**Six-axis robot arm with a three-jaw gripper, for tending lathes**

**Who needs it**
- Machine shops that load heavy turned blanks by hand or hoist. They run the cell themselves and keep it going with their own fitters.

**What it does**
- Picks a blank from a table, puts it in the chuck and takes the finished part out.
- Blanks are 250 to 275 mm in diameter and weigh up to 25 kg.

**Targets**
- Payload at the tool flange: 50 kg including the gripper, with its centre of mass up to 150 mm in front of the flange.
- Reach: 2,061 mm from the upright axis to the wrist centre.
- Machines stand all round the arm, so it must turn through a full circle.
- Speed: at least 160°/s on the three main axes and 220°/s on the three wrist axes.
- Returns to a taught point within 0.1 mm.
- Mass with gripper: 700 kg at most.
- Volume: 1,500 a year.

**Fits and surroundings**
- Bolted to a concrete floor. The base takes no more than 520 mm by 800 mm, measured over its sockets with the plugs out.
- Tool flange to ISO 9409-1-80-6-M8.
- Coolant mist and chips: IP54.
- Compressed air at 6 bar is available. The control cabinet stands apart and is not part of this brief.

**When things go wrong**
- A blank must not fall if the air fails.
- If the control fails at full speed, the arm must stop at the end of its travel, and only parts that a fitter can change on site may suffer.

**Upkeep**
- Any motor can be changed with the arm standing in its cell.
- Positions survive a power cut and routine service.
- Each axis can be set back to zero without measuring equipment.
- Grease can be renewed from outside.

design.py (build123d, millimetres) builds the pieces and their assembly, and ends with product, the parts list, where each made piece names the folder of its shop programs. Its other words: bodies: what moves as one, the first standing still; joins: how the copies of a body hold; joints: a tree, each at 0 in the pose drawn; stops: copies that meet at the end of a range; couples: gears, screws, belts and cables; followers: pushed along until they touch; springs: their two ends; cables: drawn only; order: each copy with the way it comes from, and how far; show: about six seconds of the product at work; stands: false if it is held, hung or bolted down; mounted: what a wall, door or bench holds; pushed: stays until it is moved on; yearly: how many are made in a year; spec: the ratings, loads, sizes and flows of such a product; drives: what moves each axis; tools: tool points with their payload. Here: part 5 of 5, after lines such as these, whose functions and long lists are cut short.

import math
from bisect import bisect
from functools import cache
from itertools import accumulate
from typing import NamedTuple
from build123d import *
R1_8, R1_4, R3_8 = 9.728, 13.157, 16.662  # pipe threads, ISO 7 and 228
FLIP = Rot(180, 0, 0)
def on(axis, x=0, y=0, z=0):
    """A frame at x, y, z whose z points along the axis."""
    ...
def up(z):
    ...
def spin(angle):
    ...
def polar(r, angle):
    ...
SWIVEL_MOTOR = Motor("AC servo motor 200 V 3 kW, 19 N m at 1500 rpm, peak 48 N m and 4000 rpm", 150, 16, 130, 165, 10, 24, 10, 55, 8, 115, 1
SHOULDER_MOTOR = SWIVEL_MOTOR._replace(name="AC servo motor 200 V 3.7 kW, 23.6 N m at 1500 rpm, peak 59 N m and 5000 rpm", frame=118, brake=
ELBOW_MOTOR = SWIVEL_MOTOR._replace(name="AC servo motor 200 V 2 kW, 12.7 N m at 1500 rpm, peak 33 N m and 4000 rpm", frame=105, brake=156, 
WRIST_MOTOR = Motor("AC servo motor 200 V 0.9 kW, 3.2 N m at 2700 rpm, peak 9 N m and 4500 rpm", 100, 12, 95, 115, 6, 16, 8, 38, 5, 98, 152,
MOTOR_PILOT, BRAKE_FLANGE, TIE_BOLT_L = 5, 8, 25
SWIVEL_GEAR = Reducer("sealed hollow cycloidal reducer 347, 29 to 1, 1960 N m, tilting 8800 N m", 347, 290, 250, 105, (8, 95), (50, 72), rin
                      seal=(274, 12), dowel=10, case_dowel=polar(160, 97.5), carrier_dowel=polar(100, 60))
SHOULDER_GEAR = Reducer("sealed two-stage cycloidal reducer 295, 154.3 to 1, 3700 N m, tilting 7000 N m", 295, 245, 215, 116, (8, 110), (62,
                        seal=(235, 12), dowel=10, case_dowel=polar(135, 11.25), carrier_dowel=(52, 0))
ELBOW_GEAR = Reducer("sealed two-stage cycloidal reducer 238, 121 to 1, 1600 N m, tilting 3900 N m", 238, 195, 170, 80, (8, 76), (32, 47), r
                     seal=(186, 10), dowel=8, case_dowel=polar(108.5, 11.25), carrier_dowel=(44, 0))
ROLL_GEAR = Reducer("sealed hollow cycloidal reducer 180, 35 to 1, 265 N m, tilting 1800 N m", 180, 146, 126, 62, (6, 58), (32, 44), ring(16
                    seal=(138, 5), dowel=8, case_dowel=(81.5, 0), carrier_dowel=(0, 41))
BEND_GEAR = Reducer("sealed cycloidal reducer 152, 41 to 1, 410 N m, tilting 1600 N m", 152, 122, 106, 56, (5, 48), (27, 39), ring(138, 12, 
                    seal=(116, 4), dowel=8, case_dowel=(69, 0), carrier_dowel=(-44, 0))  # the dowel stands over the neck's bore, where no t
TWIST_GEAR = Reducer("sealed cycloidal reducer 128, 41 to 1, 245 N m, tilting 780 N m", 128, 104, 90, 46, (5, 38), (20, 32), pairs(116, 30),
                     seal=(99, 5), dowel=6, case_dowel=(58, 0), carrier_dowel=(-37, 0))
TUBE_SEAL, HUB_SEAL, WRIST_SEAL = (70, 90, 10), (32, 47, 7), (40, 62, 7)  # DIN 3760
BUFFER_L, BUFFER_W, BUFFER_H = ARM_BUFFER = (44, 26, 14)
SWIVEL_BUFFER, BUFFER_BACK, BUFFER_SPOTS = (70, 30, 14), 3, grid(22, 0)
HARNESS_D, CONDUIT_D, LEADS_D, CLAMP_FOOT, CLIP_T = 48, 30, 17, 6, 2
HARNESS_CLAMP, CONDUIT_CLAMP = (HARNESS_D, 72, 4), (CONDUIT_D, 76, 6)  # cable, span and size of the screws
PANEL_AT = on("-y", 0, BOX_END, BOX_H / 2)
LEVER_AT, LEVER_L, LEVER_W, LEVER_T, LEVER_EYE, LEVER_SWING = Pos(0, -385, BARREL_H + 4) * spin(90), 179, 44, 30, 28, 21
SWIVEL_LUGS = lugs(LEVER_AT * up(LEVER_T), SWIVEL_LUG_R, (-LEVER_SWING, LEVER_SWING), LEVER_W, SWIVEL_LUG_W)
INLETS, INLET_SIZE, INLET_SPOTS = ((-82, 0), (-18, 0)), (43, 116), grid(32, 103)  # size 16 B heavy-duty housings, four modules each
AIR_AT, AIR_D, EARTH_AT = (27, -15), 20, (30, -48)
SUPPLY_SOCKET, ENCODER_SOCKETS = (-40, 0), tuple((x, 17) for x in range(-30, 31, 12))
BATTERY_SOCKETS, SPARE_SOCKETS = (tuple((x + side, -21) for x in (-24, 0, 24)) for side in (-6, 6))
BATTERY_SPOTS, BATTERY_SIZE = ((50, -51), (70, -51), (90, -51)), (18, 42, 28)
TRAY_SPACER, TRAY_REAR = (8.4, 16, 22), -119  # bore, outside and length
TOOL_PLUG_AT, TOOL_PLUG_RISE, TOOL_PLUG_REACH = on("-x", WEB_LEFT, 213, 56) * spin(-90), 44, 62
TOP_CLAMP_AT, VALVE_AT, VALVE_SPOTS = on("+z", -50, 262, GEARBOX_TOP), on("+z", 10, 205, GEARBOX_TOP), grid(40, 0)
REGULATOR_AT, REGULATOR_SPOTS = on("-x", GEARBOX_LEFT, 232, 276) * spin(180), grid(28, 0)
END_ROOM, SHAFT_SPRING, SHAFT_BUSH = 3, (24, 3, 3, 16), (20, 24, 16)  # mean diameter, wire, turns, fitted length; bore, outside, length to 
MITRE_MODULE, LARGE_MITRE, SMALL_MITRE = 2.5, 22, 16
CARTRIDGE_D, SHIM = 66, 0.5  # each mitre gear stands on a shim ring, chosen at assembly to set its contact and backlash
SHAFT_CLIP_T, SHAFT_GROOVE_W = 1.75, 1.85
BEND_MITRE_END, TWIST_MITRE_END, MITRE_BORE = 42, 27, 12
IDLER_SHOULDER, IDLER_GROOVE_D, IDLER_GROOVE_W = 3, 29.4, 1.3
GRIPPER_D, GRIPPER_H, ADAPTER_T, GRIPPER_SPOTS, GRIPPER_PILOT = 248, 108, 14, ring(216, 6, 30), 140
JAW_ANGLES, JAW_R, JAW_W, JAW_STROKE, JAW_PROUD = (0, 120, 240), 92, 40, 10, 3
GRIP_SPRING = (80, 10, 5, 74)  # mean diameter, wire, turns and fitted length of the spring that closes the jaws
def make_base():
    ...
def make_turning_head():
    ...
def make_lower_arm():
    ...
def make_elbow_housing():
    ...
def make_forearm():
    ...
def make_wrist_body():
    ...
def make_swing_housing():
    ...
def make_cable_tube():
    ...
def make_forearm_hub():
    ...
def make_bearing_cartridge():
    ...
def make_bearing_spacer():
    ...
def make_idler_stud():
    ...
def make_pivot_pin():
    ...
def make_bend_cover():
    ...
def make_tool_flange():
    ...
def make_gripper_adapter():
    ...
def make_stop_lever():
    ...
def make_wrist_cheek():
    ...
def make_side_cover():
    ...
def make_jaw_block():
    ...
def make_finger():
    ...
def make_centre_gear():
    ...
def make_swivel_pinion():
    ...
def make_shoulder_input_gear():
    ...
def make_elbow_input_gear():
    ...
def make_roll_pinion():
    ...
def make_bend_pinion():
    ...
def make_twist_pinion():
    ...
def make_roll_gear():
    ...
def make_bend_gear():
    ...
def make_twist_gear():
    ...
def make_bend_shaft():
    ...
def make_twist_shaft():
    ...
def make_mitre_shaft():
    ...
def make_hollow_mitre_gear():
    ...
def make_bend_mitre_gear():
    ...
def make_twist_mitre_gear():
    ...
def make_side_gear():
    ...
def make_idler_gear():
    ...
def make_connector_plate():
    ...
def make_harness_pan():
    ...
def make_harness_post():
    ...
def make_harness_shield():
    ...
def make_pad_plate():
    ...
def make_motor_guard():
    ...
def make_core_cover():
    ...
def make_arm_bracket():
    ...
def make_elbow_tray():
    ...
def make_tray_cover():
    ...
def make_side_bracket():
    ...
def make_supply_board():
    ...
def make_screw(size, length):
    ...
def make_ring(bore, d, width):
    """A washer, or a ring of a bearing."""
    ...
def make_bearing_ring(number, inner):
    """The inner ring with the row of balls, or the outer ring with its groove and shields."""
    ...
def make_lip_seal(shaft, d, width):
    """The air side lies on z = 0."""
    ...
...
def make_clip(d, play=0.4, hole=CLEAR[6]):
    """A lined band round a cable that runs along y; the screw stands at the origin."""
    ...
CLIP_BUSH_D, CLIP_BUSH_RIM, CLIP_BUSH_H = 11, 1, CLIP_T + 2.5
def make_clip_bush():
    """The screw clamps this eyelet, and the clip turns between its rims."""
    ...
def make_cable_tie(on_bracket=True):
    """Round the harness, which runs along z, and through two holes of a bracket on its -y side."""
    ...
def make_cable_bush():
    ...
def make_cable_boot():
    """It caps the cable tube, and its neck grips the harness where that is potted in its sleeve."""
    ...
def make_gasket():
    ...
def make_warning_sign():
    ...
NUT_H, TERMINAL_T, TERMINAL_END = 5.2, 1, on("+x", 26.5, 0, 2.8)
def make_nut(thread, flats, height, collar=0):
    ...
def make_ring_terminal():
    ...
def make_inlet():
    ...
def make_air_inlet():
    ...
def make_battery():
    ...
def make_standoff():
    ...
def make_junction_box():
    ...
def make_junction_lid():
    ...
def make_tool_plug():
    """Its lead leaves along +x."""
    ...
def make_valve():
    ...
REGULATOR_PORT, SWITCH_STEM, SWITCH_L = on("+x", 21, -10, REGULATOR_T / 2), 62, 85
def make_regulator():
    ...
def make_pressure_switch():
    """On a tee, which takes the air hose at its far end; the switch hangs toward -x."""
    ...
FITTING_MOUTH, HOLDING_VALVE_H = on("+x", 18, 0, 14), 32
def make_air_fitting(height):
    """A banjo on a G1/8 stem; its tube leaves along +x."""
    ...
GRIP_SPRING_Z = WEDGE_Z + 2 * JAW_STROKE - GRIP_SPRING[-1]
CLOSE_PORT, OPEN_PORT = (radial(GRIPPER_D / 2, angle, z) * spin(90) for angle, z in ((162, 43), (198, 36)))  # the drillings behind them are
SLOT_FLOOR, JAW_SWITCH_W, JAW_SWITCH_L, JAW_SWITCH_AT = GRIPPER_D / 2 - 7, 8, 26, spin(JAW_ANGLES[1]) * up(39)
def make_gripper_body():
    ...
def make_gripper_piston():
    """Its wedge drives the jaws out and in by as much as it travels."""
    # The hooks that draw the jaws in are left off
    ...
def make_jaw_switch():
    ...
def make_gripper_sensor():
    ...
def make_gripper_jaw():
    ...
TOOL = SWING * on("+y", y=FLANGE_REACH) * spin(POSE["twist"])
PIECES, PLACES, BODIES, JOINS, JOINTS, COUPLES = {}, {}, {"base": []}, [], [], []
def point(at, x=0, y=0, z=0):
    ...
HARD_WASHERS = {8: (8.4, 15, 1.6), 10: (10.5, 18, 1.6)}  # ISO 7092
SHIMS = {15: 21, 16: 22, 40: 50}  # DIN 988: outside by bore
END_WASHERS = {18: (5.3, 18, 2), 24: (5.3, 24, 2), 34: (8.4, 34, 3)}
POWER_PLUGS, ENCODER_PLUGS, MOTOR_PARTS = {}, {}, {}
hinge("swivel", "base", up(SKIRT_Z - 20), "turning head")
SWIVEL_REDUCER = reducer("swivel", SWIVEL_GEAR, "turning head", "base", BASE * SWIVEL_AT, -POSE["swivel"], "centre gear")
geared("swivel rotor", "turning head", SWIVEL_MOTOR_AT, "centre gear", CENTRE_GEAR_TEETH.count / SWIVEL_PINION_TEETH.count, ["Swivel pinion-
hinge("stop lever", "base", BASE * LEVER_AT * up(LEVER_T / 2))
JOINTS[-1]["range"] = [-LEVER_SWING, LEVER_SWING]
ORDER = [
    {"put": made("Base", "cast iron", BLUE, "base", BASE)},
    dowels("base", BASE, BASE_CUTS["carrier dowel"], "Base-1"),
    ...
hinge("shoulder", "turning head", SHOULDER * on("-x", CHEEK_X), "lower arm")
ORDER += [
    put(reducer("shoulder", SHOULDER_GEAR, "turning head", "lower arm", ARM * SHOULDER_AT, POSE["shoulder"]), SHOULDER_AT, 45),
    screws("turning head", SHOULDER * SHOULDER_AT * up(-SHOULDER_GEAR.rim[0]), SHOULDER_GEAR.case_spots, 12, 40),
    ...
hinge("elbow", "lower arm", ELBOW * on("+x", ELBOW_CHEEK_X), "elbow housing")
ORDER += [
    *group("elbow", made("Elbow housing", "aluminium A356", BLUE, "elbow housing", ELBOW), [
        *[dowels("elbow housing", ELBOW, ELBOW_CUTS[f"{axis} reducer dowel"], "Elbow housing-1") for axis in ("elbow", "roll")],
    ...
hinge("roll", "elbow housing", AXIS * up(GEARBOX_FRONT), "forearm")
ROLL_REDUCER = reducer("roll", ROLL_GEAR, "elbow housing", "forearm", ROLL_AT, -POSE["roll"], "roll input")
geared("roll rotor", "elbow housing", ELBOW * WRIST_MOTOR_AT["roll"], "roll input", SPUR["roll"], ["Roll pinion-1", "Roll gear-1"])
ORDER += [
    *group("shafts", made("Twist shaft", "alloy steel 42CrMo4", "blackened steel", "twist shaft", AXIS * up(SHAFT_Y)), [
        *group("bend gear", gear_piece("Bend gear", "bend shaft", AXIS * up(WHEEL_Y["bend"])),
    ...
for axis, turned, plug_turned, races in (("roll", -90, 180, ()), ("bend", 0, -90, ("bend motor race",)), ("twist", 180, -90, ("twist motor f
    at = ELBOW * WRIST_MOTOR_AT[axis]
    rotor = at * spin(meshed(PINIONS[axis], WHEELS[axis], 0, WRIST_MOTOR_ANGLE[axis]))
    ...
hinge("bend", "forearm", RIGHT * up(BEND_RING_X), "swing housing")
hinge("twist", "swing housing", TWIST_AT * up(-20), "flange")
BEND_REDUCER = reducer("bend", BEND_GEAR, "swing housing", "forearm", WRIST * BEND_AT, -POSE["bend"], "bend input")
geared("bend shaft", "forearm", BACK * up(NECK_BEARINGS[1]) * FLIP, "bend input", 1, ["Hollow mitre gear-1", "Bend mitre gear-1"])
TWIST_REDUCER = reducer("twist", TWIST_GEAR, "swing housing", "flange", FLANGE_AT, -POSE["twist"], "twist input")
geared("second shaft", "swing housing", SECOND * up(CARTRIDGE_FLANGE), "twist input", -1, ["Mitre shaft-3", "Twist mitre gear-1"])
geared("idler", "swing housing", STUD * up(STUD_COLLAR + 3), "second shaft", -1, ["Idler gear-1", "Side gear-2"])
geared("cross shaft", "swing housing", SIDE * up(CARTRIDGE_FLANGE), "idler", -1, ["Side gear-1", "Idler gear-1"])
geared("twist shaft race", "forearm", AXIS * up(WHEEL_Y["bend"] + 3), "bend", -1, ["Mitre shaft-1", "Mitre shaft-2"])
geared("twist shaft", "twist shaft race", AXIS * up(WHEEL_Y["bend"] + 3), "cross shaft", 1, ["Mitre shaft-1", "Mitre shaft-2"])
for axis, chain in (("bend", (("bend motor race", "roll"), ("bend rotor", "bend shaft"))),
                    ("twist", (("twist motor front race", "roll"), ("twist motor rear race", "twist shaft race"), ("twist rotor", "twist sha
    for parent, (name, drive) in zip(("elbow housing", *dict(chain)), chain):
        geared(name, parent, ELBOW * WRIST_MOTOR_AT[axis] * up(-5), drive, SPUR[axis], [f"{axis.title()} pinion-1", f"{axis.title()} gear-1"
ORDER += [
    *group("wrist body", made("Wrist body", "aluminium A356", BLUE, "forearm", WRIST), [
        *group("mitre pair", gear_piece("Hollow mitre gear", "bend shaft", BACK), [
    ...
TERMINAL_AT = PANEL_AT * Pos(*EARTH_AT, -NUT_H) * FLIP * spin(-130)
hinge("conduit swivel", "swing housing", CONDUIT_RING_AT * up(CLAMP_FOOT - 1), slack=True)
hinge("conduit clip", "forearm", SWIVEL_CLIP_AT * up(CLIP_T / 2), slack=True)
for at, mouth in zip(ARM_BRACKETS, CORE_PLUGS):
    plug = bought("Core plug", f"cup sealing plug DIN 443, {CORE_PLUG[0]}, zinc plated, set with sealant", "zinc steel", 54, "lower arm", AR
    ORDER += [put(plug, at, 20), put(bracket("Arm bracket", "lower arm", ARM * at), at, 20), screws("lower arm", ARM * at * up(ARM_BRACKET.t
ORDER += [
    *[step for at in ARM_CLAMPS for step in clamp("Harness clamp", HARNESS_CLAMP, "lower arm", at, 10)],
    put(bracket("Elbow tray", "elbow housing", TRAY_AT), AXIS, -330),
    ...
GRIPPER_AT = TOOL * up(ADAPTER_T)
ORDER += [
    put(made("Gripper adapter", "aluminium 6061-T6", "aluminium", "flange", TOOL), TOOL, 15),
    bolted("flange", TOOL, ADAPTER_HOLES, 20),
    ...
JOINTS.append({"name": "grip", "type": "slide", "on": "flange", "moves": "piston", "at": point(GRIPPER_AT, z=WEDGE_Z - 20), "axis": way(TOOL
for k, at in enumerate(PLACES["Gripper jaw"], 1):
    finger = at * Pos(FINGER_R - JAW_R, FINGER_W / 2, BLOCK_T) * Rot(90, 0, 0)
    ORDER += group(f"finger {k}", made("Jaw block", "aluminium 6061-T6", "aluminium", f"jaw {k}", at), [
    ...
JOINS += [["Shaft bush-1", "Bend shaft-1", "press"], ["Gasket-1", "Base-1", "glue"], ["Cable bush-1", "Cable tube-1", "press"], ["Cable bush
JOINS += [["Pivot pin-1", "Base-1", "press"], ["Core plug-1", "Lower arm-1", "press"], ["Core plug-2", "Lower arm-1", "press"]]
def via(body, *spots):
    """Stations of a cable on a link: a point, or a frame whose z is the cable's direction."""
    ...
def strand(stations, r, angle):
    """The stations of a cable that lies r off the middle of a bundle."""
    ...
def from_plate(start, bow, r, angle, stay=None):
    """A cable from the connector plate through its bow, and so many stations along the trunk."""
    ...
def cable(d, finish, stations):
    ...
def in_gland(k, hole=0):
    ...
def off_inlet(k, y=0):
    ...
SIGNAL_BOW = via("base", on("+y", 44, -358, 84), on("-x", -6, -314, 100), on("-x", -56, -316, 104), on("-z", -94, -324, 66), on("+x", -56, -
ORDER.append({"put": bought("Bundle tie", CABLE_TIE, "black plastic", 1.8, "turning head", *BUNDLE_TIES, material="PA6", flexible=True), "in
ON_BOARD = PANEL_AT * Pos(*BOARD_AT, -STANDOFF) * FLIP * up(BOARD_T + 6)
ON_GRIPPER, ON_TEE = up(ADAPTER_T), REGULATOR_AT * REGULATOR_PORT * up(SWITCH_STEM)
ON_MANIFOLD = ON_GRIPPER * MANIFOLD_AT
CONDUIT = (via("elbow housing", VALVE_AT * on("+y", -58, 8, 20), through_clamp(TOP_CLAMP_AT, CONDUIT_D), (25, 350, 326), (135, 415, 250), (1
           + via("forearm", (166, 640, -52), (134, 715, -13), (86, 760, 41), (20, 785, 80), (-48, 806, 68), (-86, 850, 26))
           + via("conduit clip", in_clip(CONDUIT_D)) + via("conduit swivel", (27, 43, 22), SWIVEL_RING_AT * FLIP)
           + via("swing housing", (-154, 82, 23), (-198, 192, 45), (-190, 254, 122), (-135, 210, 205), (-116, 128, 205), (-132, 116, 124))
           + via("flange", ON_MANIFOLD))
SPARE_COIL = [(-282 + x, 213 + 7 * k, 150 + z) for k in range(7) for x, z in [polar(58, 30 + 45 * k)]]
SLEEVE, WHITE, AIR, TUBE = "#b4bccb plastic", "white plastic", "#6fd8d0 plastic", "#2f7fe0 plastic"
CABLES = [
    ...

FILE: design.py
    cable(8, AIR, from_plate([PANEL_AT * Pos(*AIR_AT, -8) * FLIP], SIGNAL_BOW, 19.4, 90) + via("elbow housing", (-178, -56, 216), (-182, 20, 250), ON_TEE * up(12) * FLIP)),
    cable(8, TUBE, via("elbow housing", REGULATOR_AT * on("-x", -21, 0, 20), (-135, 300, 310), (-105, 270, 375), (-55, 175, 400), VALVE_AT * on("+y", 0, -14, 12))),
    *[cable(5, WHITE, via("elbow housing", *in_gland(0, k), (-188 - 6 * k, 60, 215), (-160 - 6 * k, 2, 292), (-140 - 6 * k, 22, 348), (x - 55, 100, 376), VALVE_AT * on("+y", x, -11, 12))) for k, x in enumerate((45, -45))],
    cable(4, WHITE, via("elbow housing", *in_gland(2), (-186, 185, 112), (-178, 150, 128), ON_TEE * on("+x", -SWITCH_L))),
    cable(8, WHITE, via("elbow housing", TOOL_PLUG_AT * on("+x", TOOL_PLUG_REACH, 0, TOOL_PLUG_RISE), *SPARE_COIL, *[at * FLIP for at in in_gland(3)[::-1]])),
    cable(CONDUIT_D, "black plastic", CONDUIT),
    *[cable(6, TUBE, strand(CONDUIT, 7, angle)) for angle in (90, 270)],
    cable(5, "yellow plastic", via("elbow housing", *in_gland(0, 2), (-181, 56, 222), (-152, -5, 298), (-133, 15, 354), (-105, 94, 371), (-76, 200, 363)) + CONDUIT[1:]),
    cable(4, "yellow plastic", via("flange", ON_MANIFOLD * Pos(17, -12, 28), ON_MANIFOLD * Pos(76, 0, 68), ON_MANIFOLD * on("-x", 43, 0, 82))),
    *[cable(d, WHITE, via("flange", ON_MANIFOLD * Pos(x, y, 28), *bow, ON_GRIPPER * end * FLIP)) for d, x, y, bow, end in (
        (6, -8, -17, [(*polar(140, 208), 88)], OPEN_PORT * FITTING_MOUTH),
        (6, 2, -17, [(*polar(152, 208), 102), (*polar(146, 178), 104)], CLOSE_PORT * FITTING_MOUTH),
        (4, 11, -19, [(*polar(168, 205), 92), (*polar(178, 175), 72)], CLOSE_PORT * up(HOLDING_VALVE_H)),
        (3, -2, -9, [(*polar(160, 208), 96), (*polar(158, 175), 84), (*polar(148, 140), 60)], JAW_SWITCH_AT * on("+x", GRIPPER_D / 2 + 1, 0, 4)))],
    cable(8, SLEEVE, via("base", off_inlet(1, 36), on("+y", -30, -362, 130), on("+x", -4, -336, 134), on("-y", 22, -362, 137), ON_BOARD * Pos(*SUPPLY_SOCKET) * FLIP)),
    *[cable(5, "#9acd32 plastic", via("base", *way_to, off_inlet(k, -39) * FLIP)) for k, way_to in (
        (1, (TERMINAL_AT * TERMINAL_END, PANEL_AT * on("-z", 0, -12, -28), PANEL_AT * on("-z", 0, -12, -34), PANEL_AT * Pos(-9, -26, -51) * spin(-123) * on("+x"), PANEL_AT * Pos(INLETS[1][0], -39, -34))), (0, (off_inlet(1, -28), PANEL_AT * on("-x", -50, -36, -42))))],
    *[cable(1.5, finish, via("base", PANEL_AT * Pos(x + side, y + 40, -BATTERY_SIZE[2]) * FLIP, ON_BOARD * Pos(socket[0] + side, socket[1]) * FLIP))
      for (x, y), socket in zip(BATTERY_SPOTS, BATTERY_SOCKETS) for side, finish in ((-1, "red plastic"), (1, "black plastic"))],
]


def copies(name, piece):
    return [at * piece for at in PLACES[name]]


if __name__ == "__main__":
    assembly = Compound(children=[
        *copies("Base", make_base()),  # Base
        *copies("Stop lever", make_stop_lever()),  # Stop lever
        *copies("Pivot pin", make_pivot_pin()),  # Pivot pin
        *copies("Harness pan", make_harness_pan()),  # Harness pan
        *copies("Cable tube", make_cable_tube()),  # Cable tube
        *copies("Harness post", make_harness_post()),  # Harness post
        *copies("Centre gear", make_centre_gear()),  # Centre gear
        *copies("Turning head", make_turning_head()),  # Turning head
        *copies("Harness shield", make_harness_shield()),  # Harness shield
        *copies("Pad plate", make_pad_plate()),  # Pad plate
        *copies("Swivel pinion", make_swivel_pinion()),  # Swivel pinion
        *copies("Lower arm", make_lower_arm()),  # Lower arm
        *copies("Shoulder input gear", make_shoulder_input_gear()),  # Shoulder input gear
        *copies("Motor guard", make_motor_guard()),  # Motor guard
        *copies("Core cover", make_core_cover()),  # Core cover
        *copies("Elbow housing", make_elbow_housing()),  # Elbow housing
        *copies("Elbow input gear", make_elbow_input_gear()),  # Elbow input gear
        *copies("Twist shaft", make_twist_shaft()),  # Twist shaft
        *copies("Twist gear", make_twist_gear()),  # Twist gear
        *copies("Bend gear", make_bend_gear()),  # Bend gear
        *copies("Bend shaft", make_bend_shaft()),  # Bend shaft
        *copies("Roll gear", make_roll_gear()),  # Roll gear
        *copies("Forearm hub", make_forearm_hub()),  # Forearm hub
        *copies("Forearm", make_forearm()),  # Forearm
        *copies("Roll pinion", make_roll_pinion()),  # Roll pinion
        *copies("Bend pinion", make_bend_pinion()),  # Bend pinion
        *copies("Twist pinion", make_twist_pinion()),  # Twist pinion
        *copies("Wrist body", make_wrist_body()),  # Wrist body
        *copies("Hollow mitre gear", make_hollow_mitre_gear()),  # Hollow mitre gear
        *copies("Mitre shaft", make_mitre_shaft()),  # Mitre shaft
        *copies("Bearing spacer", make_bearing_spacer()),  # Bearing spacer
        *copies("Bearing cartridge", make_bearing_cartridge()),  # Bearing cartridge
        *copies("Swing housing", make_swing_housing()),  # Swing housing
        *copies("Bend mitre gear", make_bend_mitre_gear()),  # Bend mitre gear
        *copies("Bend cover", make_bend_cover()),  # Bend cover
        *copies("Wrist cheek", make_wrist_cheek()),  # Wrist cheek
        *copies("Idler stud", make_idler_stud()),  # Idler stud
        *copies("Idler gear", make_idler_gear()),  # Idler gear
        *copies("Side gear", make_side_gear()),  # Side gear
        *copies("Side cover", make_side_cover()),  # Side cover
        *copies("Twist mitre gear", make_twist_mitre_gear()),  # Twist mitre gear
        *copies("Tool flange", make_tool_flange()),  # Tool flange
        *copies("Arm bracket", make_arm_bracket()),  # Arm bracket
        *copies("Elbow tray", make_elbow_tray()),  # Elbow tray
        *copies("Tray cover", make_tray_cover()),  # Tray cover
        *copies("Side bracket", make_side_bracket()),  # Side bracket
        *copies("Connector plate", make_connector_plate()),  # Connector plate
        *copies("Supply board", make_supply_board()),  # Supply board
        *copies("Gripper adapter", make_gripper_adapter()),  # Gripper adapter
        *copies("Jaw block", make_jaw_block()),  # Jaw block
        *copies("Finger", make_finger()),  # Finger
        *copies("Swivel reducer pin housing", make_reducer_case(SWIVEL_GEAR)),  # Swivel reducer pin housing
        *copies("Swivel reducer carrier", make_reducer_carrier(SWIVEL_GEAR)),  # Swivel reducer carrier
        *copies("Swivel reducer main bearing", make_main_bearing(SWIVEL_GEAR)),  # Swivel reducer main bearing
        *copies("Swivel reducer eccentric", make_eccentric(SWIVEL_GEAR)),  # Swivel reducer eccentric
        *copies("Swivel reducer disc", make_cycloid_disc(SWIVEL_GEAR)),  # Swivel reducer disc
        *copies("Swivel reducer seal", make_reducer_seal(SWIVEL_GEAR)),  # Swivel reducer seal
        *copies("Swivel reducer input", make_swivel_input()),  # Swivel reducer input
        *copies("Bearing 6816 inner ring", make_bearing_ring("6816", inner=True)),  # Bearing 6816 inner ring
        *copies("Bearing 6816 outer ring", make_bearing_ring("6816", inner=False)),  # Bearing 6816 outer ring
        *copies("Lip seal 70", make_lip_seal(*TUBE_SEAL)),  # Lip seal 70
        *copies("Grease plug R1_4", make_grease_plug(R1_4)),  # Grease plug R1_4
        *copies("Grease plug R3_8", make_grease_plug(R3_8)),  # Grease plug R3_8
        *copies("Cable bush", make_cable_bush()),  # Cable bush
        *copies("Cable boot", make_cable_boot()),  # Cable boot
        *copies("Lead clip", make_clip(LEADS_D)),  # Lead clip
        *copies("Swivel buffer", make_buffer(*SWIVEL_BUFFER)),  # Swivel buffer
        *copies("Core plug", make_core_plug()),  # Core plug
        *copies("Swivel motor stator", make_motor_stator(SWIVEL_MOTOR)),  # Swivel motor stator
        *copies("Swivel motor rotor", make_motor_rotor(SWIVEL_MOTOR)),  # Swivel motor rotor
        *copies("Swivel motor bearing", make_ring(*motor_bearing(SWIVEL_MOTOR))),  # Swivel motor bearing
        *copies("Swivel motor seal", make_lip_seal(*motor_seal(SWIVEL_MOTOR))),  # Swivel motor seal
        *copies("Swivel motor brake", make_motor_brake(SWIVEL_MOTOR)),  # Swivel motor brake
        *copies("Swivel motor tie bolt", make_screw(SWIVEL_MOTOR.tie_bolt, TIE_BOLT_L)),  # Swivel motor tie bolt
        *copies("Swivel motor encoder", make_motor_encoder(SWIVEL_MOTOR)),  # Swivel motor encoder
        *copies("Swivel motor plug", make_motor_plug()),  # Swivel motor plug
        *copies("End washer 34", make_ring(*END_WASHERS[34])),  # End washer 34
        *copies("Shoulder reducer pin housing", make_reducer_case(SHOULDER_GEAR)),  # Shoulder reducer pin housing
        *copies("Shoulder reducer carrier", make_reducer_carrier(SHOULDER_GEAR)),  # Shoulder reducer carrier
        *copies("Shoulder reducer main bearing", make_main_bearing(SHOULDER_GEAR)),  # Shoulder reducer main bearing
        *copies("Shoulder reducer crankshaft", make_eccentric(SHOULDER_GEAR)),  # Shoulder reducer crankshaft
        *copies("Shoulder reducer disc", make_cycloid_disc(SHOULDER_GEAR)),  # Shoulder reducer disc
        *copies("Shoulder reducer seal", make_reducer_seal(SHOULDER_GEAR)),  # Shoulder reducer seal
        *copies("Shoulder motor stator", make_motor_stator(SHOULDER_MOTOR)),  # Shoulder motor stator
        *copies("Shoulder motor rotor", make_motor_rotor(SHOULDER_MOTOR)),  # Shoulder motor rotor
        *copies("Shoulder motor bearing", make_ring(*motor_bearing(SHOULDER_MOTOR))),  # Shoulder motor bearing
        *copies("Shoulder motor seal", make_lip_seal(*motor_seal(SHOULDER_MOTOR))),  # Shoulder motor seal
        *copies("Shoulder motor brake", make_motor_brake(SHOULDER_MOTOR)),  # Shoulder motor brake
        *copies("Shoulder motor tie bolt", make_screw(SHOULDER_MOTOR.tie_bolt, TIE_BOLT_L)),  # Shoulder motor tie bolt
        *copies("Shoulder motor encoder", make_motor_encoder(SHOULDER_MOTOR)),  # Shoulder motor encoder
        *copies("Shoulder motor plug", make_motor_plug()),  # Shoulder motor plug
        *copies("Stop buffer", make_buffer(*ARM_BUFFER)),  # Stop buffer
        *copies("Grease plug R1_8", make_grease_plug(R1_8)),  # Grease plug R1_8
        *copies("Elbow reducer pin housing", make_reducer_case(ELBOW_GEAR)),  # Elbow reducer pin housing
        *copies("Elbow reducer carrier", make_reducer_carrier(ELBOW_GEAR)),  # Elbow reducer carrier
        *copies("Elbow reducer main bearing", make_main_bearing(ELBOW_GEAR)),  # Elbow reducer main bearing
        *copies("Elbow reducer crankshaft", make_eccentric(ELBOW_GEAR)),  # Elbow reducer crankshaft
        *copies("Elbow reducer disc", make_cycloid_disc(ELBOW_GEAR)),  # Elbow reducer disc
        *copies("Elbow reducer seal", make_reducer_seal(ELBOW_GEAR)),  # Elbow reducer seal
        *copies("Elbow motor stator", make_motor_stator(ELBOW_MOTOR)),  # Elbow motor stator
        *copies("Elbow motor rotor", make_motor_rotor(ELBOW_MOTOR)),  # Elbow motor rotor
        *copies("Elbow motor bearing", make_ring(*motor_bearing(ELBOW_MOTOR))),  # Elbow motor bearing
        *copies("Elbow motor seal", make_lip_seal(*motor_seal(ELBOW_MOTOR))),  # Elbow motor seal
        *copies("Elbow motor brake", make_motor_brake(ELBOW_MOTOR)),  # Elbow motor brake
        *copies("Elbow motor tie bolt", make_screw(ELBOW_MOTOR.tie_bolt, TIE_BOLT_L)),  # Elbow motor tie bolt
        *copies("Elbow motor encoder", make_motor_encoder(ELBOW_MOTOR)),  # Elbow motor encoder
        *copies("Elbow motor plug", make_motor_plug()),  # Elbow motor plug
        *copies("Roll reducer pin housing", make_reducer_case(ROLL_GEAR)),  # Roll reducer pin housing
        *copies("Roll reducer carrier", make_reducer_carrier(ROLL_GEAR)),  # Roll reducer carrier
        *copies("Roll reducer main bearing", make_main_bearing(ROLL_GEAR)),  # Roll reducer main bearing
        *copies("Roll reducer eccentric", make_eccentric(ROLL_GEAR)),  # Roll reducer eccentric
        *copies("Roll reducer disc", make_cycloid_disc(ROLL_GEAR)),  # Roll reducer disc
        *copies("Roll reducer seal", make_reducer_seal(ROLL_GEAR)),  # Roll reducer seal
        *copies("Bearing 6903 inner ring", make_bearing_ring("6903", inner=True)),  # Bearing 6903 inner ring
        *copies("Bearing 6903 outer ring", make_bearing_ring("6903", inner=False)),  # Bearing 6903 outer ring
        *copies("Key", make_key()),  # Key
        *copies("Bearing 6902 inner ring", make_bearing_ring("6902", inner=True)),  # Bearing 6902 inner ring
        *copies("Bearing 6902 outer ring", make_bearing_ring("6902", inner=False)),  # Bearing 6902 outer ring
        *copies("Roll reducer input", make_roll_input()),  # Roll reducer input
        *copies("Lip seal 32", make_lip_seal(*HUB_SEAL)),  # Lip seal 32
        *copies("Bearing 69_32 inner ring", make_bearing_ring("69/32", inner=True)),  # Bearing 69_32 inner ring
        *copies("Bearing 69_32 outer ring", make_bearing_ring("69/32", inner=False)),  # Bearing 69_32 outer ring
        *copies("Shaft bush", make_ring(*SHAFT_BUSH)),  # Shaft bush
        *copies("Shaft spring", make_spring(*SHAFT_SPRING)),  # Shaft spring
        *copies("Wrist motor stator", make_motor_stator(WRIST_MOTOR)),  # Wrist motor stator
        *copies("Wrist motor rotor", make_motor_rotor(WRIST_MOTOR)),  # Wrist motor rotor
        *copies("Wrist motor bearing", make_ring(*motor_bearing(WRIST_MOTOR))),  # Wrist motor bearing
        *copies("Wrist motor seal", make_lip_seal(*motor_seal(WRIST_MOTOR))),  # Wrist motor seal
        *copies("Wrist motor brake", make_motor_brake(WRIST_MOTOR)),  # Wrist motor brake
        *copies("Wrist motor tie bolt", make_screw(WRIST_MOTOR.tie_bolt, TIE_BOLT_L)),  # Wrist motor tie bolt
        *copies("Wrist motor encoder", make_motor_encoder(WRIST_MOTOR)),  # Wrist motor encoder
        *copies("Wrist motor plug", make_motor_plug()),  # Wrist motor plug
        *copies("End washer 24", make_ring(*END_WASHERS[24])),  # End washer 24
        *copies("Bend reducer pin housing", make_reducer_case(BEND_GEAR)),  # Bend reducer pin housing
        *copies("Bend reducer carrier", make_reducer_carrier(BEND_GEAR)),  # Bend reducer carrier
        *copies("Bend reducer main bearing", make_main_bearing(BEND_GEAR)),  # Bend reducer main bearing
        *copies("Bend reducer eccentric", make_eccentric(BEND_GEAR)),  # Bend reducer eccentric
        *copies("Bend reducer disc", make_cycloid_disc(BEND_GEAR)),  # Bend reducer disc
        *copies("Bend reducer seal", make_reducer_seal(BEND_GEAR)),  # Bend reducer seal
        *copies("Twist reducer pin housing", make_reducer_case(TWIST_GEAR)),  # Twist reducer pin housing
        *copies("Twist reducer carrier", make_reducer_carrier(TWIST_GEAR)),  # Twist reducer carrier
        *copies("Twist reducer main bearing", make_main_bearing(TWIST_GEAR)),  # Twist reducer main bearing
        *copies("Twist reducer eccentric", make_eccentric(TWIST_GEAR)),  # Twist reducer eccentric
        *copies("Twist reducer disc", make_cycloid_disc(TWIST_GEAR)),  # Twist reducer disc
        *copies("Twist reducer seal", make_reducer_seal(TWIST_GEAR)),  # Twist reducer seal
        *copies("Bearing 6908 inner ring", make_bearing_ring("6908", inner=True)),  # Bearing 6908 inner ring
        *copies("Bearing 6908 outer ring", make_bearing_ring("6908", inner=False)),  # Bearing 6908 outer ring
        *copies("Shaft circlip", make_circlip(37.5, 45, SHAFT_CLIP_T)),  # Shaft circlip
        *copies("Bore circlip", make_circlip(56, 65, 2)),  # Bore circlip
        *copies("Cheek circlip", make_circlip(46.5, 55, 2)),  # Cheek circlip
        *copies("Idler circlip", make_circlip(23.6, IDLER_GROOVE_D, 1.2)),  # Idler circlip
        *copies("Shim 16", make_ring(16, SHIMS[16], SHIM)),  # Shim 16
        *copies("Shim 15", make_ring(15, SHIMS[15], SHIM)),  # Shim 15
        *copies("Shim 40", make_ring(40, SHIMS[40], SHIM)),  # Shim 40
        *copies("Lip seal 40", make_lip_seal(*WRIST_SEAL)),  # Lip seal 40
        *copies("Bend reducer input", make_wrist_input(LARGE_MITRE, BEND_MITRE_END + SHIM, 98)),  # Bend reducer input
        *copies("End washer 18", make_ring(*END_WASHERS[18])),  # End washer 18
        *copies("Bearing 6808 inner ring", make_bearing_ring("6808", inner=True)),  # Bearing 6808 inner ring
        *copies("Bearing 6808 outer ring", make_bearing_ring("6808", inner=False)),  # Bearing 6808 outer ring
        *copies("Twist reducer input", make_wrist_input(SMALL_MITRE, TWIST_MITRE_END + SHIM, 66.8)),  # Twist reducer input
        *copies("Harness clamp", make_clamp(*HARNESS_CLAMP)),  # Harness clamp
        *copies("Tray spacer", make_ring(*TRAY_SPACER)),  # Tray spacer
        *copies("Junction box", make_junction_box()),  # Junction box
        *copies("Junction box lid", make_junction_lid()),  # Junction box lid
        *copies("Gripper valve", make_valve()),  # Gripper valve
        *copies("Air regulator", make_regulator()),  # Air regulator
        *copies("Pressure switch", make_pressure_switch()),  # Pressure switch
        *copies("Tool plug", make_tool_plug()),  # Tool plug
        *copies("Conduit clamp", make_clamp(*CONDUIT_CLAMP)),  # Conduit clamp
        *copies("Conduit clip", make_clip(CONDUIT_D, play=2, hole=CLIP_BUSH_D + 0.2)),  # Conduit clip
        *copies("Conduit clip bush", make_clip_bush()),  # Conduit clip bush
        *copies("Conduit swivel foot", make_swivel_foot()),  # Conduit swivel foot
        *copies("Conduit swivel ring", make_swivel_ring()),  # Conduit swivel ring
        *copies("Cable tie", make_cable_tie()),  # Cable tie
        *copies("Bundle tie", make_cable_tie(on_bracket=False)),  # Bundle tie
        *copies("Gasket", make_gasket()),  # Gasket
        *copies("Warning sign", make_warning_sign()),  # Warning sign
        *copies("Power inlet", make_inlet()),  # Power inlet
        *copies("Cable inlet", make_inlet()),  # Cable inlet
        *copies("Air inlet", make_air_inlet()),  # Air inlet
        *copies("Air inlet nut", make_nut(R3_8, 22, 4.5)),  # Air inlet nut
        *copies("Earth nut", make_nut(6, 10, NUT_H)),  # Earth nut
        *copies("Ring terminal", make_ring_terminal()),  # Ring terminal
        *copies("Earth lock nut", make_nut(6, 10, NUT_H, 1.8)),  # Earth lock nut
        *copies("Standoff", make_standoff()),  # Standoff
        *copies("Battery pack", make_battery()),  # Battery pack
        *copies("Dowel 5", make_dowel(5)),  # Dowel 5
        *copies("Diamond pin 5", make_diamond_pin(5)),  # Diamond pin 5
        *copies("Diamond pin 6", make_diamond_pin(6)),  # Diamond pin 6
        *copies("Diamond pin 8", make_diamond_pin(8)),  # Diamond pin 8
        *copies("Diamond pin 10", make_diamond_pin(10)),  # Diamond pin 10
        *copies("Washer 8", make_ring(*HARD_WASHERS[8])),  # Washer 8
        *copies("Washer 10", make_ring(*HARD_WASHERS[10])),  # Washer 10
        *copies("Gripper body", make_gripper_body()),  # Gripper body
        *copies("Gripper piston", make_gripper_piston()),  # Gripper piston
        *copies("Gripper jaw", make_gripper_jaw()),  # Gripper jaw
        *copies("Gripper sensor", make_gripper_sensor()),  # Gripper sensor
        *copies("Gripper spring", make_spring(*GRIP_SPRING)),  # Gripper spring
        *copies("Jaw switch", make_jaw_switch()),  # Jaw switch
        *copies("Holding valve", make_air_fitting(HOLDING_VALVE_H)),  # Holding valve
        *copies("Air elbow", make_air_fitting(22)),  # Air elbow
        *copies("Screw M3x6", make_screw(3, 6)),  # Screw M3x6
        *copies("Screw M3x10", make_screw(3, 10)),  # Screw M3x10
        *copies("Screw M4x6", make_screw(4, 6)),  # Screw M4x6
        *copies("Screw M4x8", make_screw(4, 8)),  # Screw M4x8
        *copies("Screw M4x10", make_screw(4, 10)),  # Screw M4x10
        *copies("Screw M4x16", make_screw(4, 16)),  # Screw M4x16
        *copies("Screw M4x30", make_screw(4, 30)),  # Screw M4x30
        *copies("Screw M4x50", make_screw(4, 50)),  # Screw M4x50
        *copies("Screw M5x10", make_screw(5, 10)),  # Screw M5x10
        *copies("Screw M5x12", make_screw(5, 12)),  # Screw M5x12
        *copies("Screw M5x14", make_screw(5, 14)),  # Screw M5x14
        *copies("Screw M5x16", make_screw(5, 16)),  # Screw M5x16
        *copies("Screw M5x25", make_screw(5, 25)),  # Screw M5x25
        *copies("Screw M5x30", make_screw(5, 30)),  # Screw M5x30
        *copies("Screw M5x40", make_screw(5, 40)),  # Screw M5x40
        *copies("Screw M5x60", make_screw(5, 60)),  # Screw M5x60
        *copies("Screw M6x12", make_screw(6, 12)),  # Screw M6x12
        *copies("Screw M6x14", make_screw(6, 14)),  # Screw M6x14
        *copies("Screw M6x16", make_screw(6, 16)),  # Screw M6x16
        *copies("Screw M6x20", make_screw(6, 20)),  # Screw M6x20
        *copies("Screw M6x25", make_screw(6, 25)),  # Screw M6x25
        *copies("Screw M6x40", make_screw(6, 40)),  # Screw M6x40
        *copies("Screw M8x16", make_screw(8, 16)),  # Screw M8x16
        *copies("Screw M8x20", make_screw(8, 20)),  # Screw M8x20
        *copies("Screw M8x30", make_screw(8, 30)),  # Screw M8x30
        *copies("Screw M8x35", make_screw(8, 35)),  # Screw M8x35
        *copies("Screw M8x40", make_screw(8, 40)),  # Screw M8x40
        *copies("Screw M8x65", make_screw(8, 65)),  # Screw M8x65
        *copies("Screw M8x70", make_screw(8, 70)),  # Screw M8x70
        *copies("Screw M8x100", make_screw(8, 100)),  # Screw M8x100
        *copies("Screw M10x25", make_screw(10, 25)),  # Screw M10x25
        *copies("Screw M10x30", make_screw(10, 30)),  # Screw M10x30
        *copies("Screw M10x35", make_screw(10, 35)),  # Screw M10x35
        *copies("Screw M12x40", make_screw(12, 40)),  # Screw M12x40

        *copies("Screw M12x60", make_screw(12, 60)),  # Screw M12x60
        *copies("Screw M12x100", make_screw(12, 100)),  # Screw M12x100
        *copies("Screw M16x55", make_screw(16, 55)),  # Screw M16x55
    ])

# At the joint: rated and peak torque from motor, ratio and 85 % efficiency, within the reducer's rating; speed.
# Top speed asks 3785, 4580 and 3590 rpm of the three main motors, which give less than rated torque there.
RATINGS = {"swivel": (1960, 4900, 180), "shoulder": (3090, 7700, 178), "elbow": (1300, 3300, 178), "roll": (235, 600, 250), "bend": (250, 620, 250), "twist": (175, 430, 360)}
PASSED = {"bend": {"with": "roll"}, "twist": {"with": "bend"}}  # the twist motor turns with the roll as well
product = {
    "name": "Six-axis machine tending robot arm, 50 kg, with three-jaw gripper",
    "yearly": 1500,
    "pieces": PIECES,
    "bodies": BODIES,
    "joins": JOINS,
    "joints": JOINTS,
    "couples": COUPLES,
    "followers": [{"joint": "stop lever", "between": ["Stop lever-1", "Turning head-1"], "pushed": True}],
    "stops": [{"joint": "stop lever", "at": side * LEVER_SWING, "between": ["Stop lever-1", f"Swivel buffer-{k}"]} for k, (_, side) in enumerate(SWIVEL_LUGS, 1)],
    "springs": [{"copy": "Gripper spring-1", "from": ["piston", point(GRIPPER_AT, z=GRIP_SPRING_Z)], "to": ["flange", point(GRIPPER_AT, z=GRIP_SPRING_Z + GRIP_SPRING[-1])]}],
    "drives": [*[{"joint": axis, "by": MOTOR_PARTS[axis][:2], "rated": rated, "peak": peak, "speed": speed, "brake": True, **PASSED.get(axis, {})} for axis, (rated, peak, speed) in RATINGS.items()],
               {"joint": "grip", "by": ["Gripper body-1", "Gripper piston-1"], "rated": 5000, "peak": 5000, "speed": 40}],
    "tools": [{"on": "Tool flange-1", "at": point(TOOL), "payload_kg": 50}],
    "cables": CABLES,
    "order": ORDER,
    "show": [{"move": {"swivel": -70, "shoulder": 55, "elbow": -10, "bend": 65, "conduit swivel": 13, "grip": JAW_STROKE}, "seconds": 1.6},
             {"move": {"grip": -JAW_STROKE / 2}, "seconds": 0.5},
             {"move": {"swivel": -30, "shoulder": 15, "elbow": -8, "bend": 50, "conduit swivel": 10, "roll": 45, "twist": 90}, "seconds": 1.3},
             {"move": {"swivel": 20, "shoulder": 50, "elbow": 12, "bend": 38, "conduit swivel": 8, "roll": 0, "twist": 0}, "seconds": 1.3},
             {"move": {"grip": JAW_STROKE}, "seconds": 0.5},
             {"move": {"swivel": 0, "shoulder": 0, "elbow": 0, "bend": 0, "conduit swivel": 0, "grip": 0}, "seconds": 1.2}],
    "stands": False,
    "mounted": ["Base-1"],
    "spec": {"grams": 570000 + 20000, "ip": 54, "mates": [["Tool flange-1", "PCD 80"]]},
}
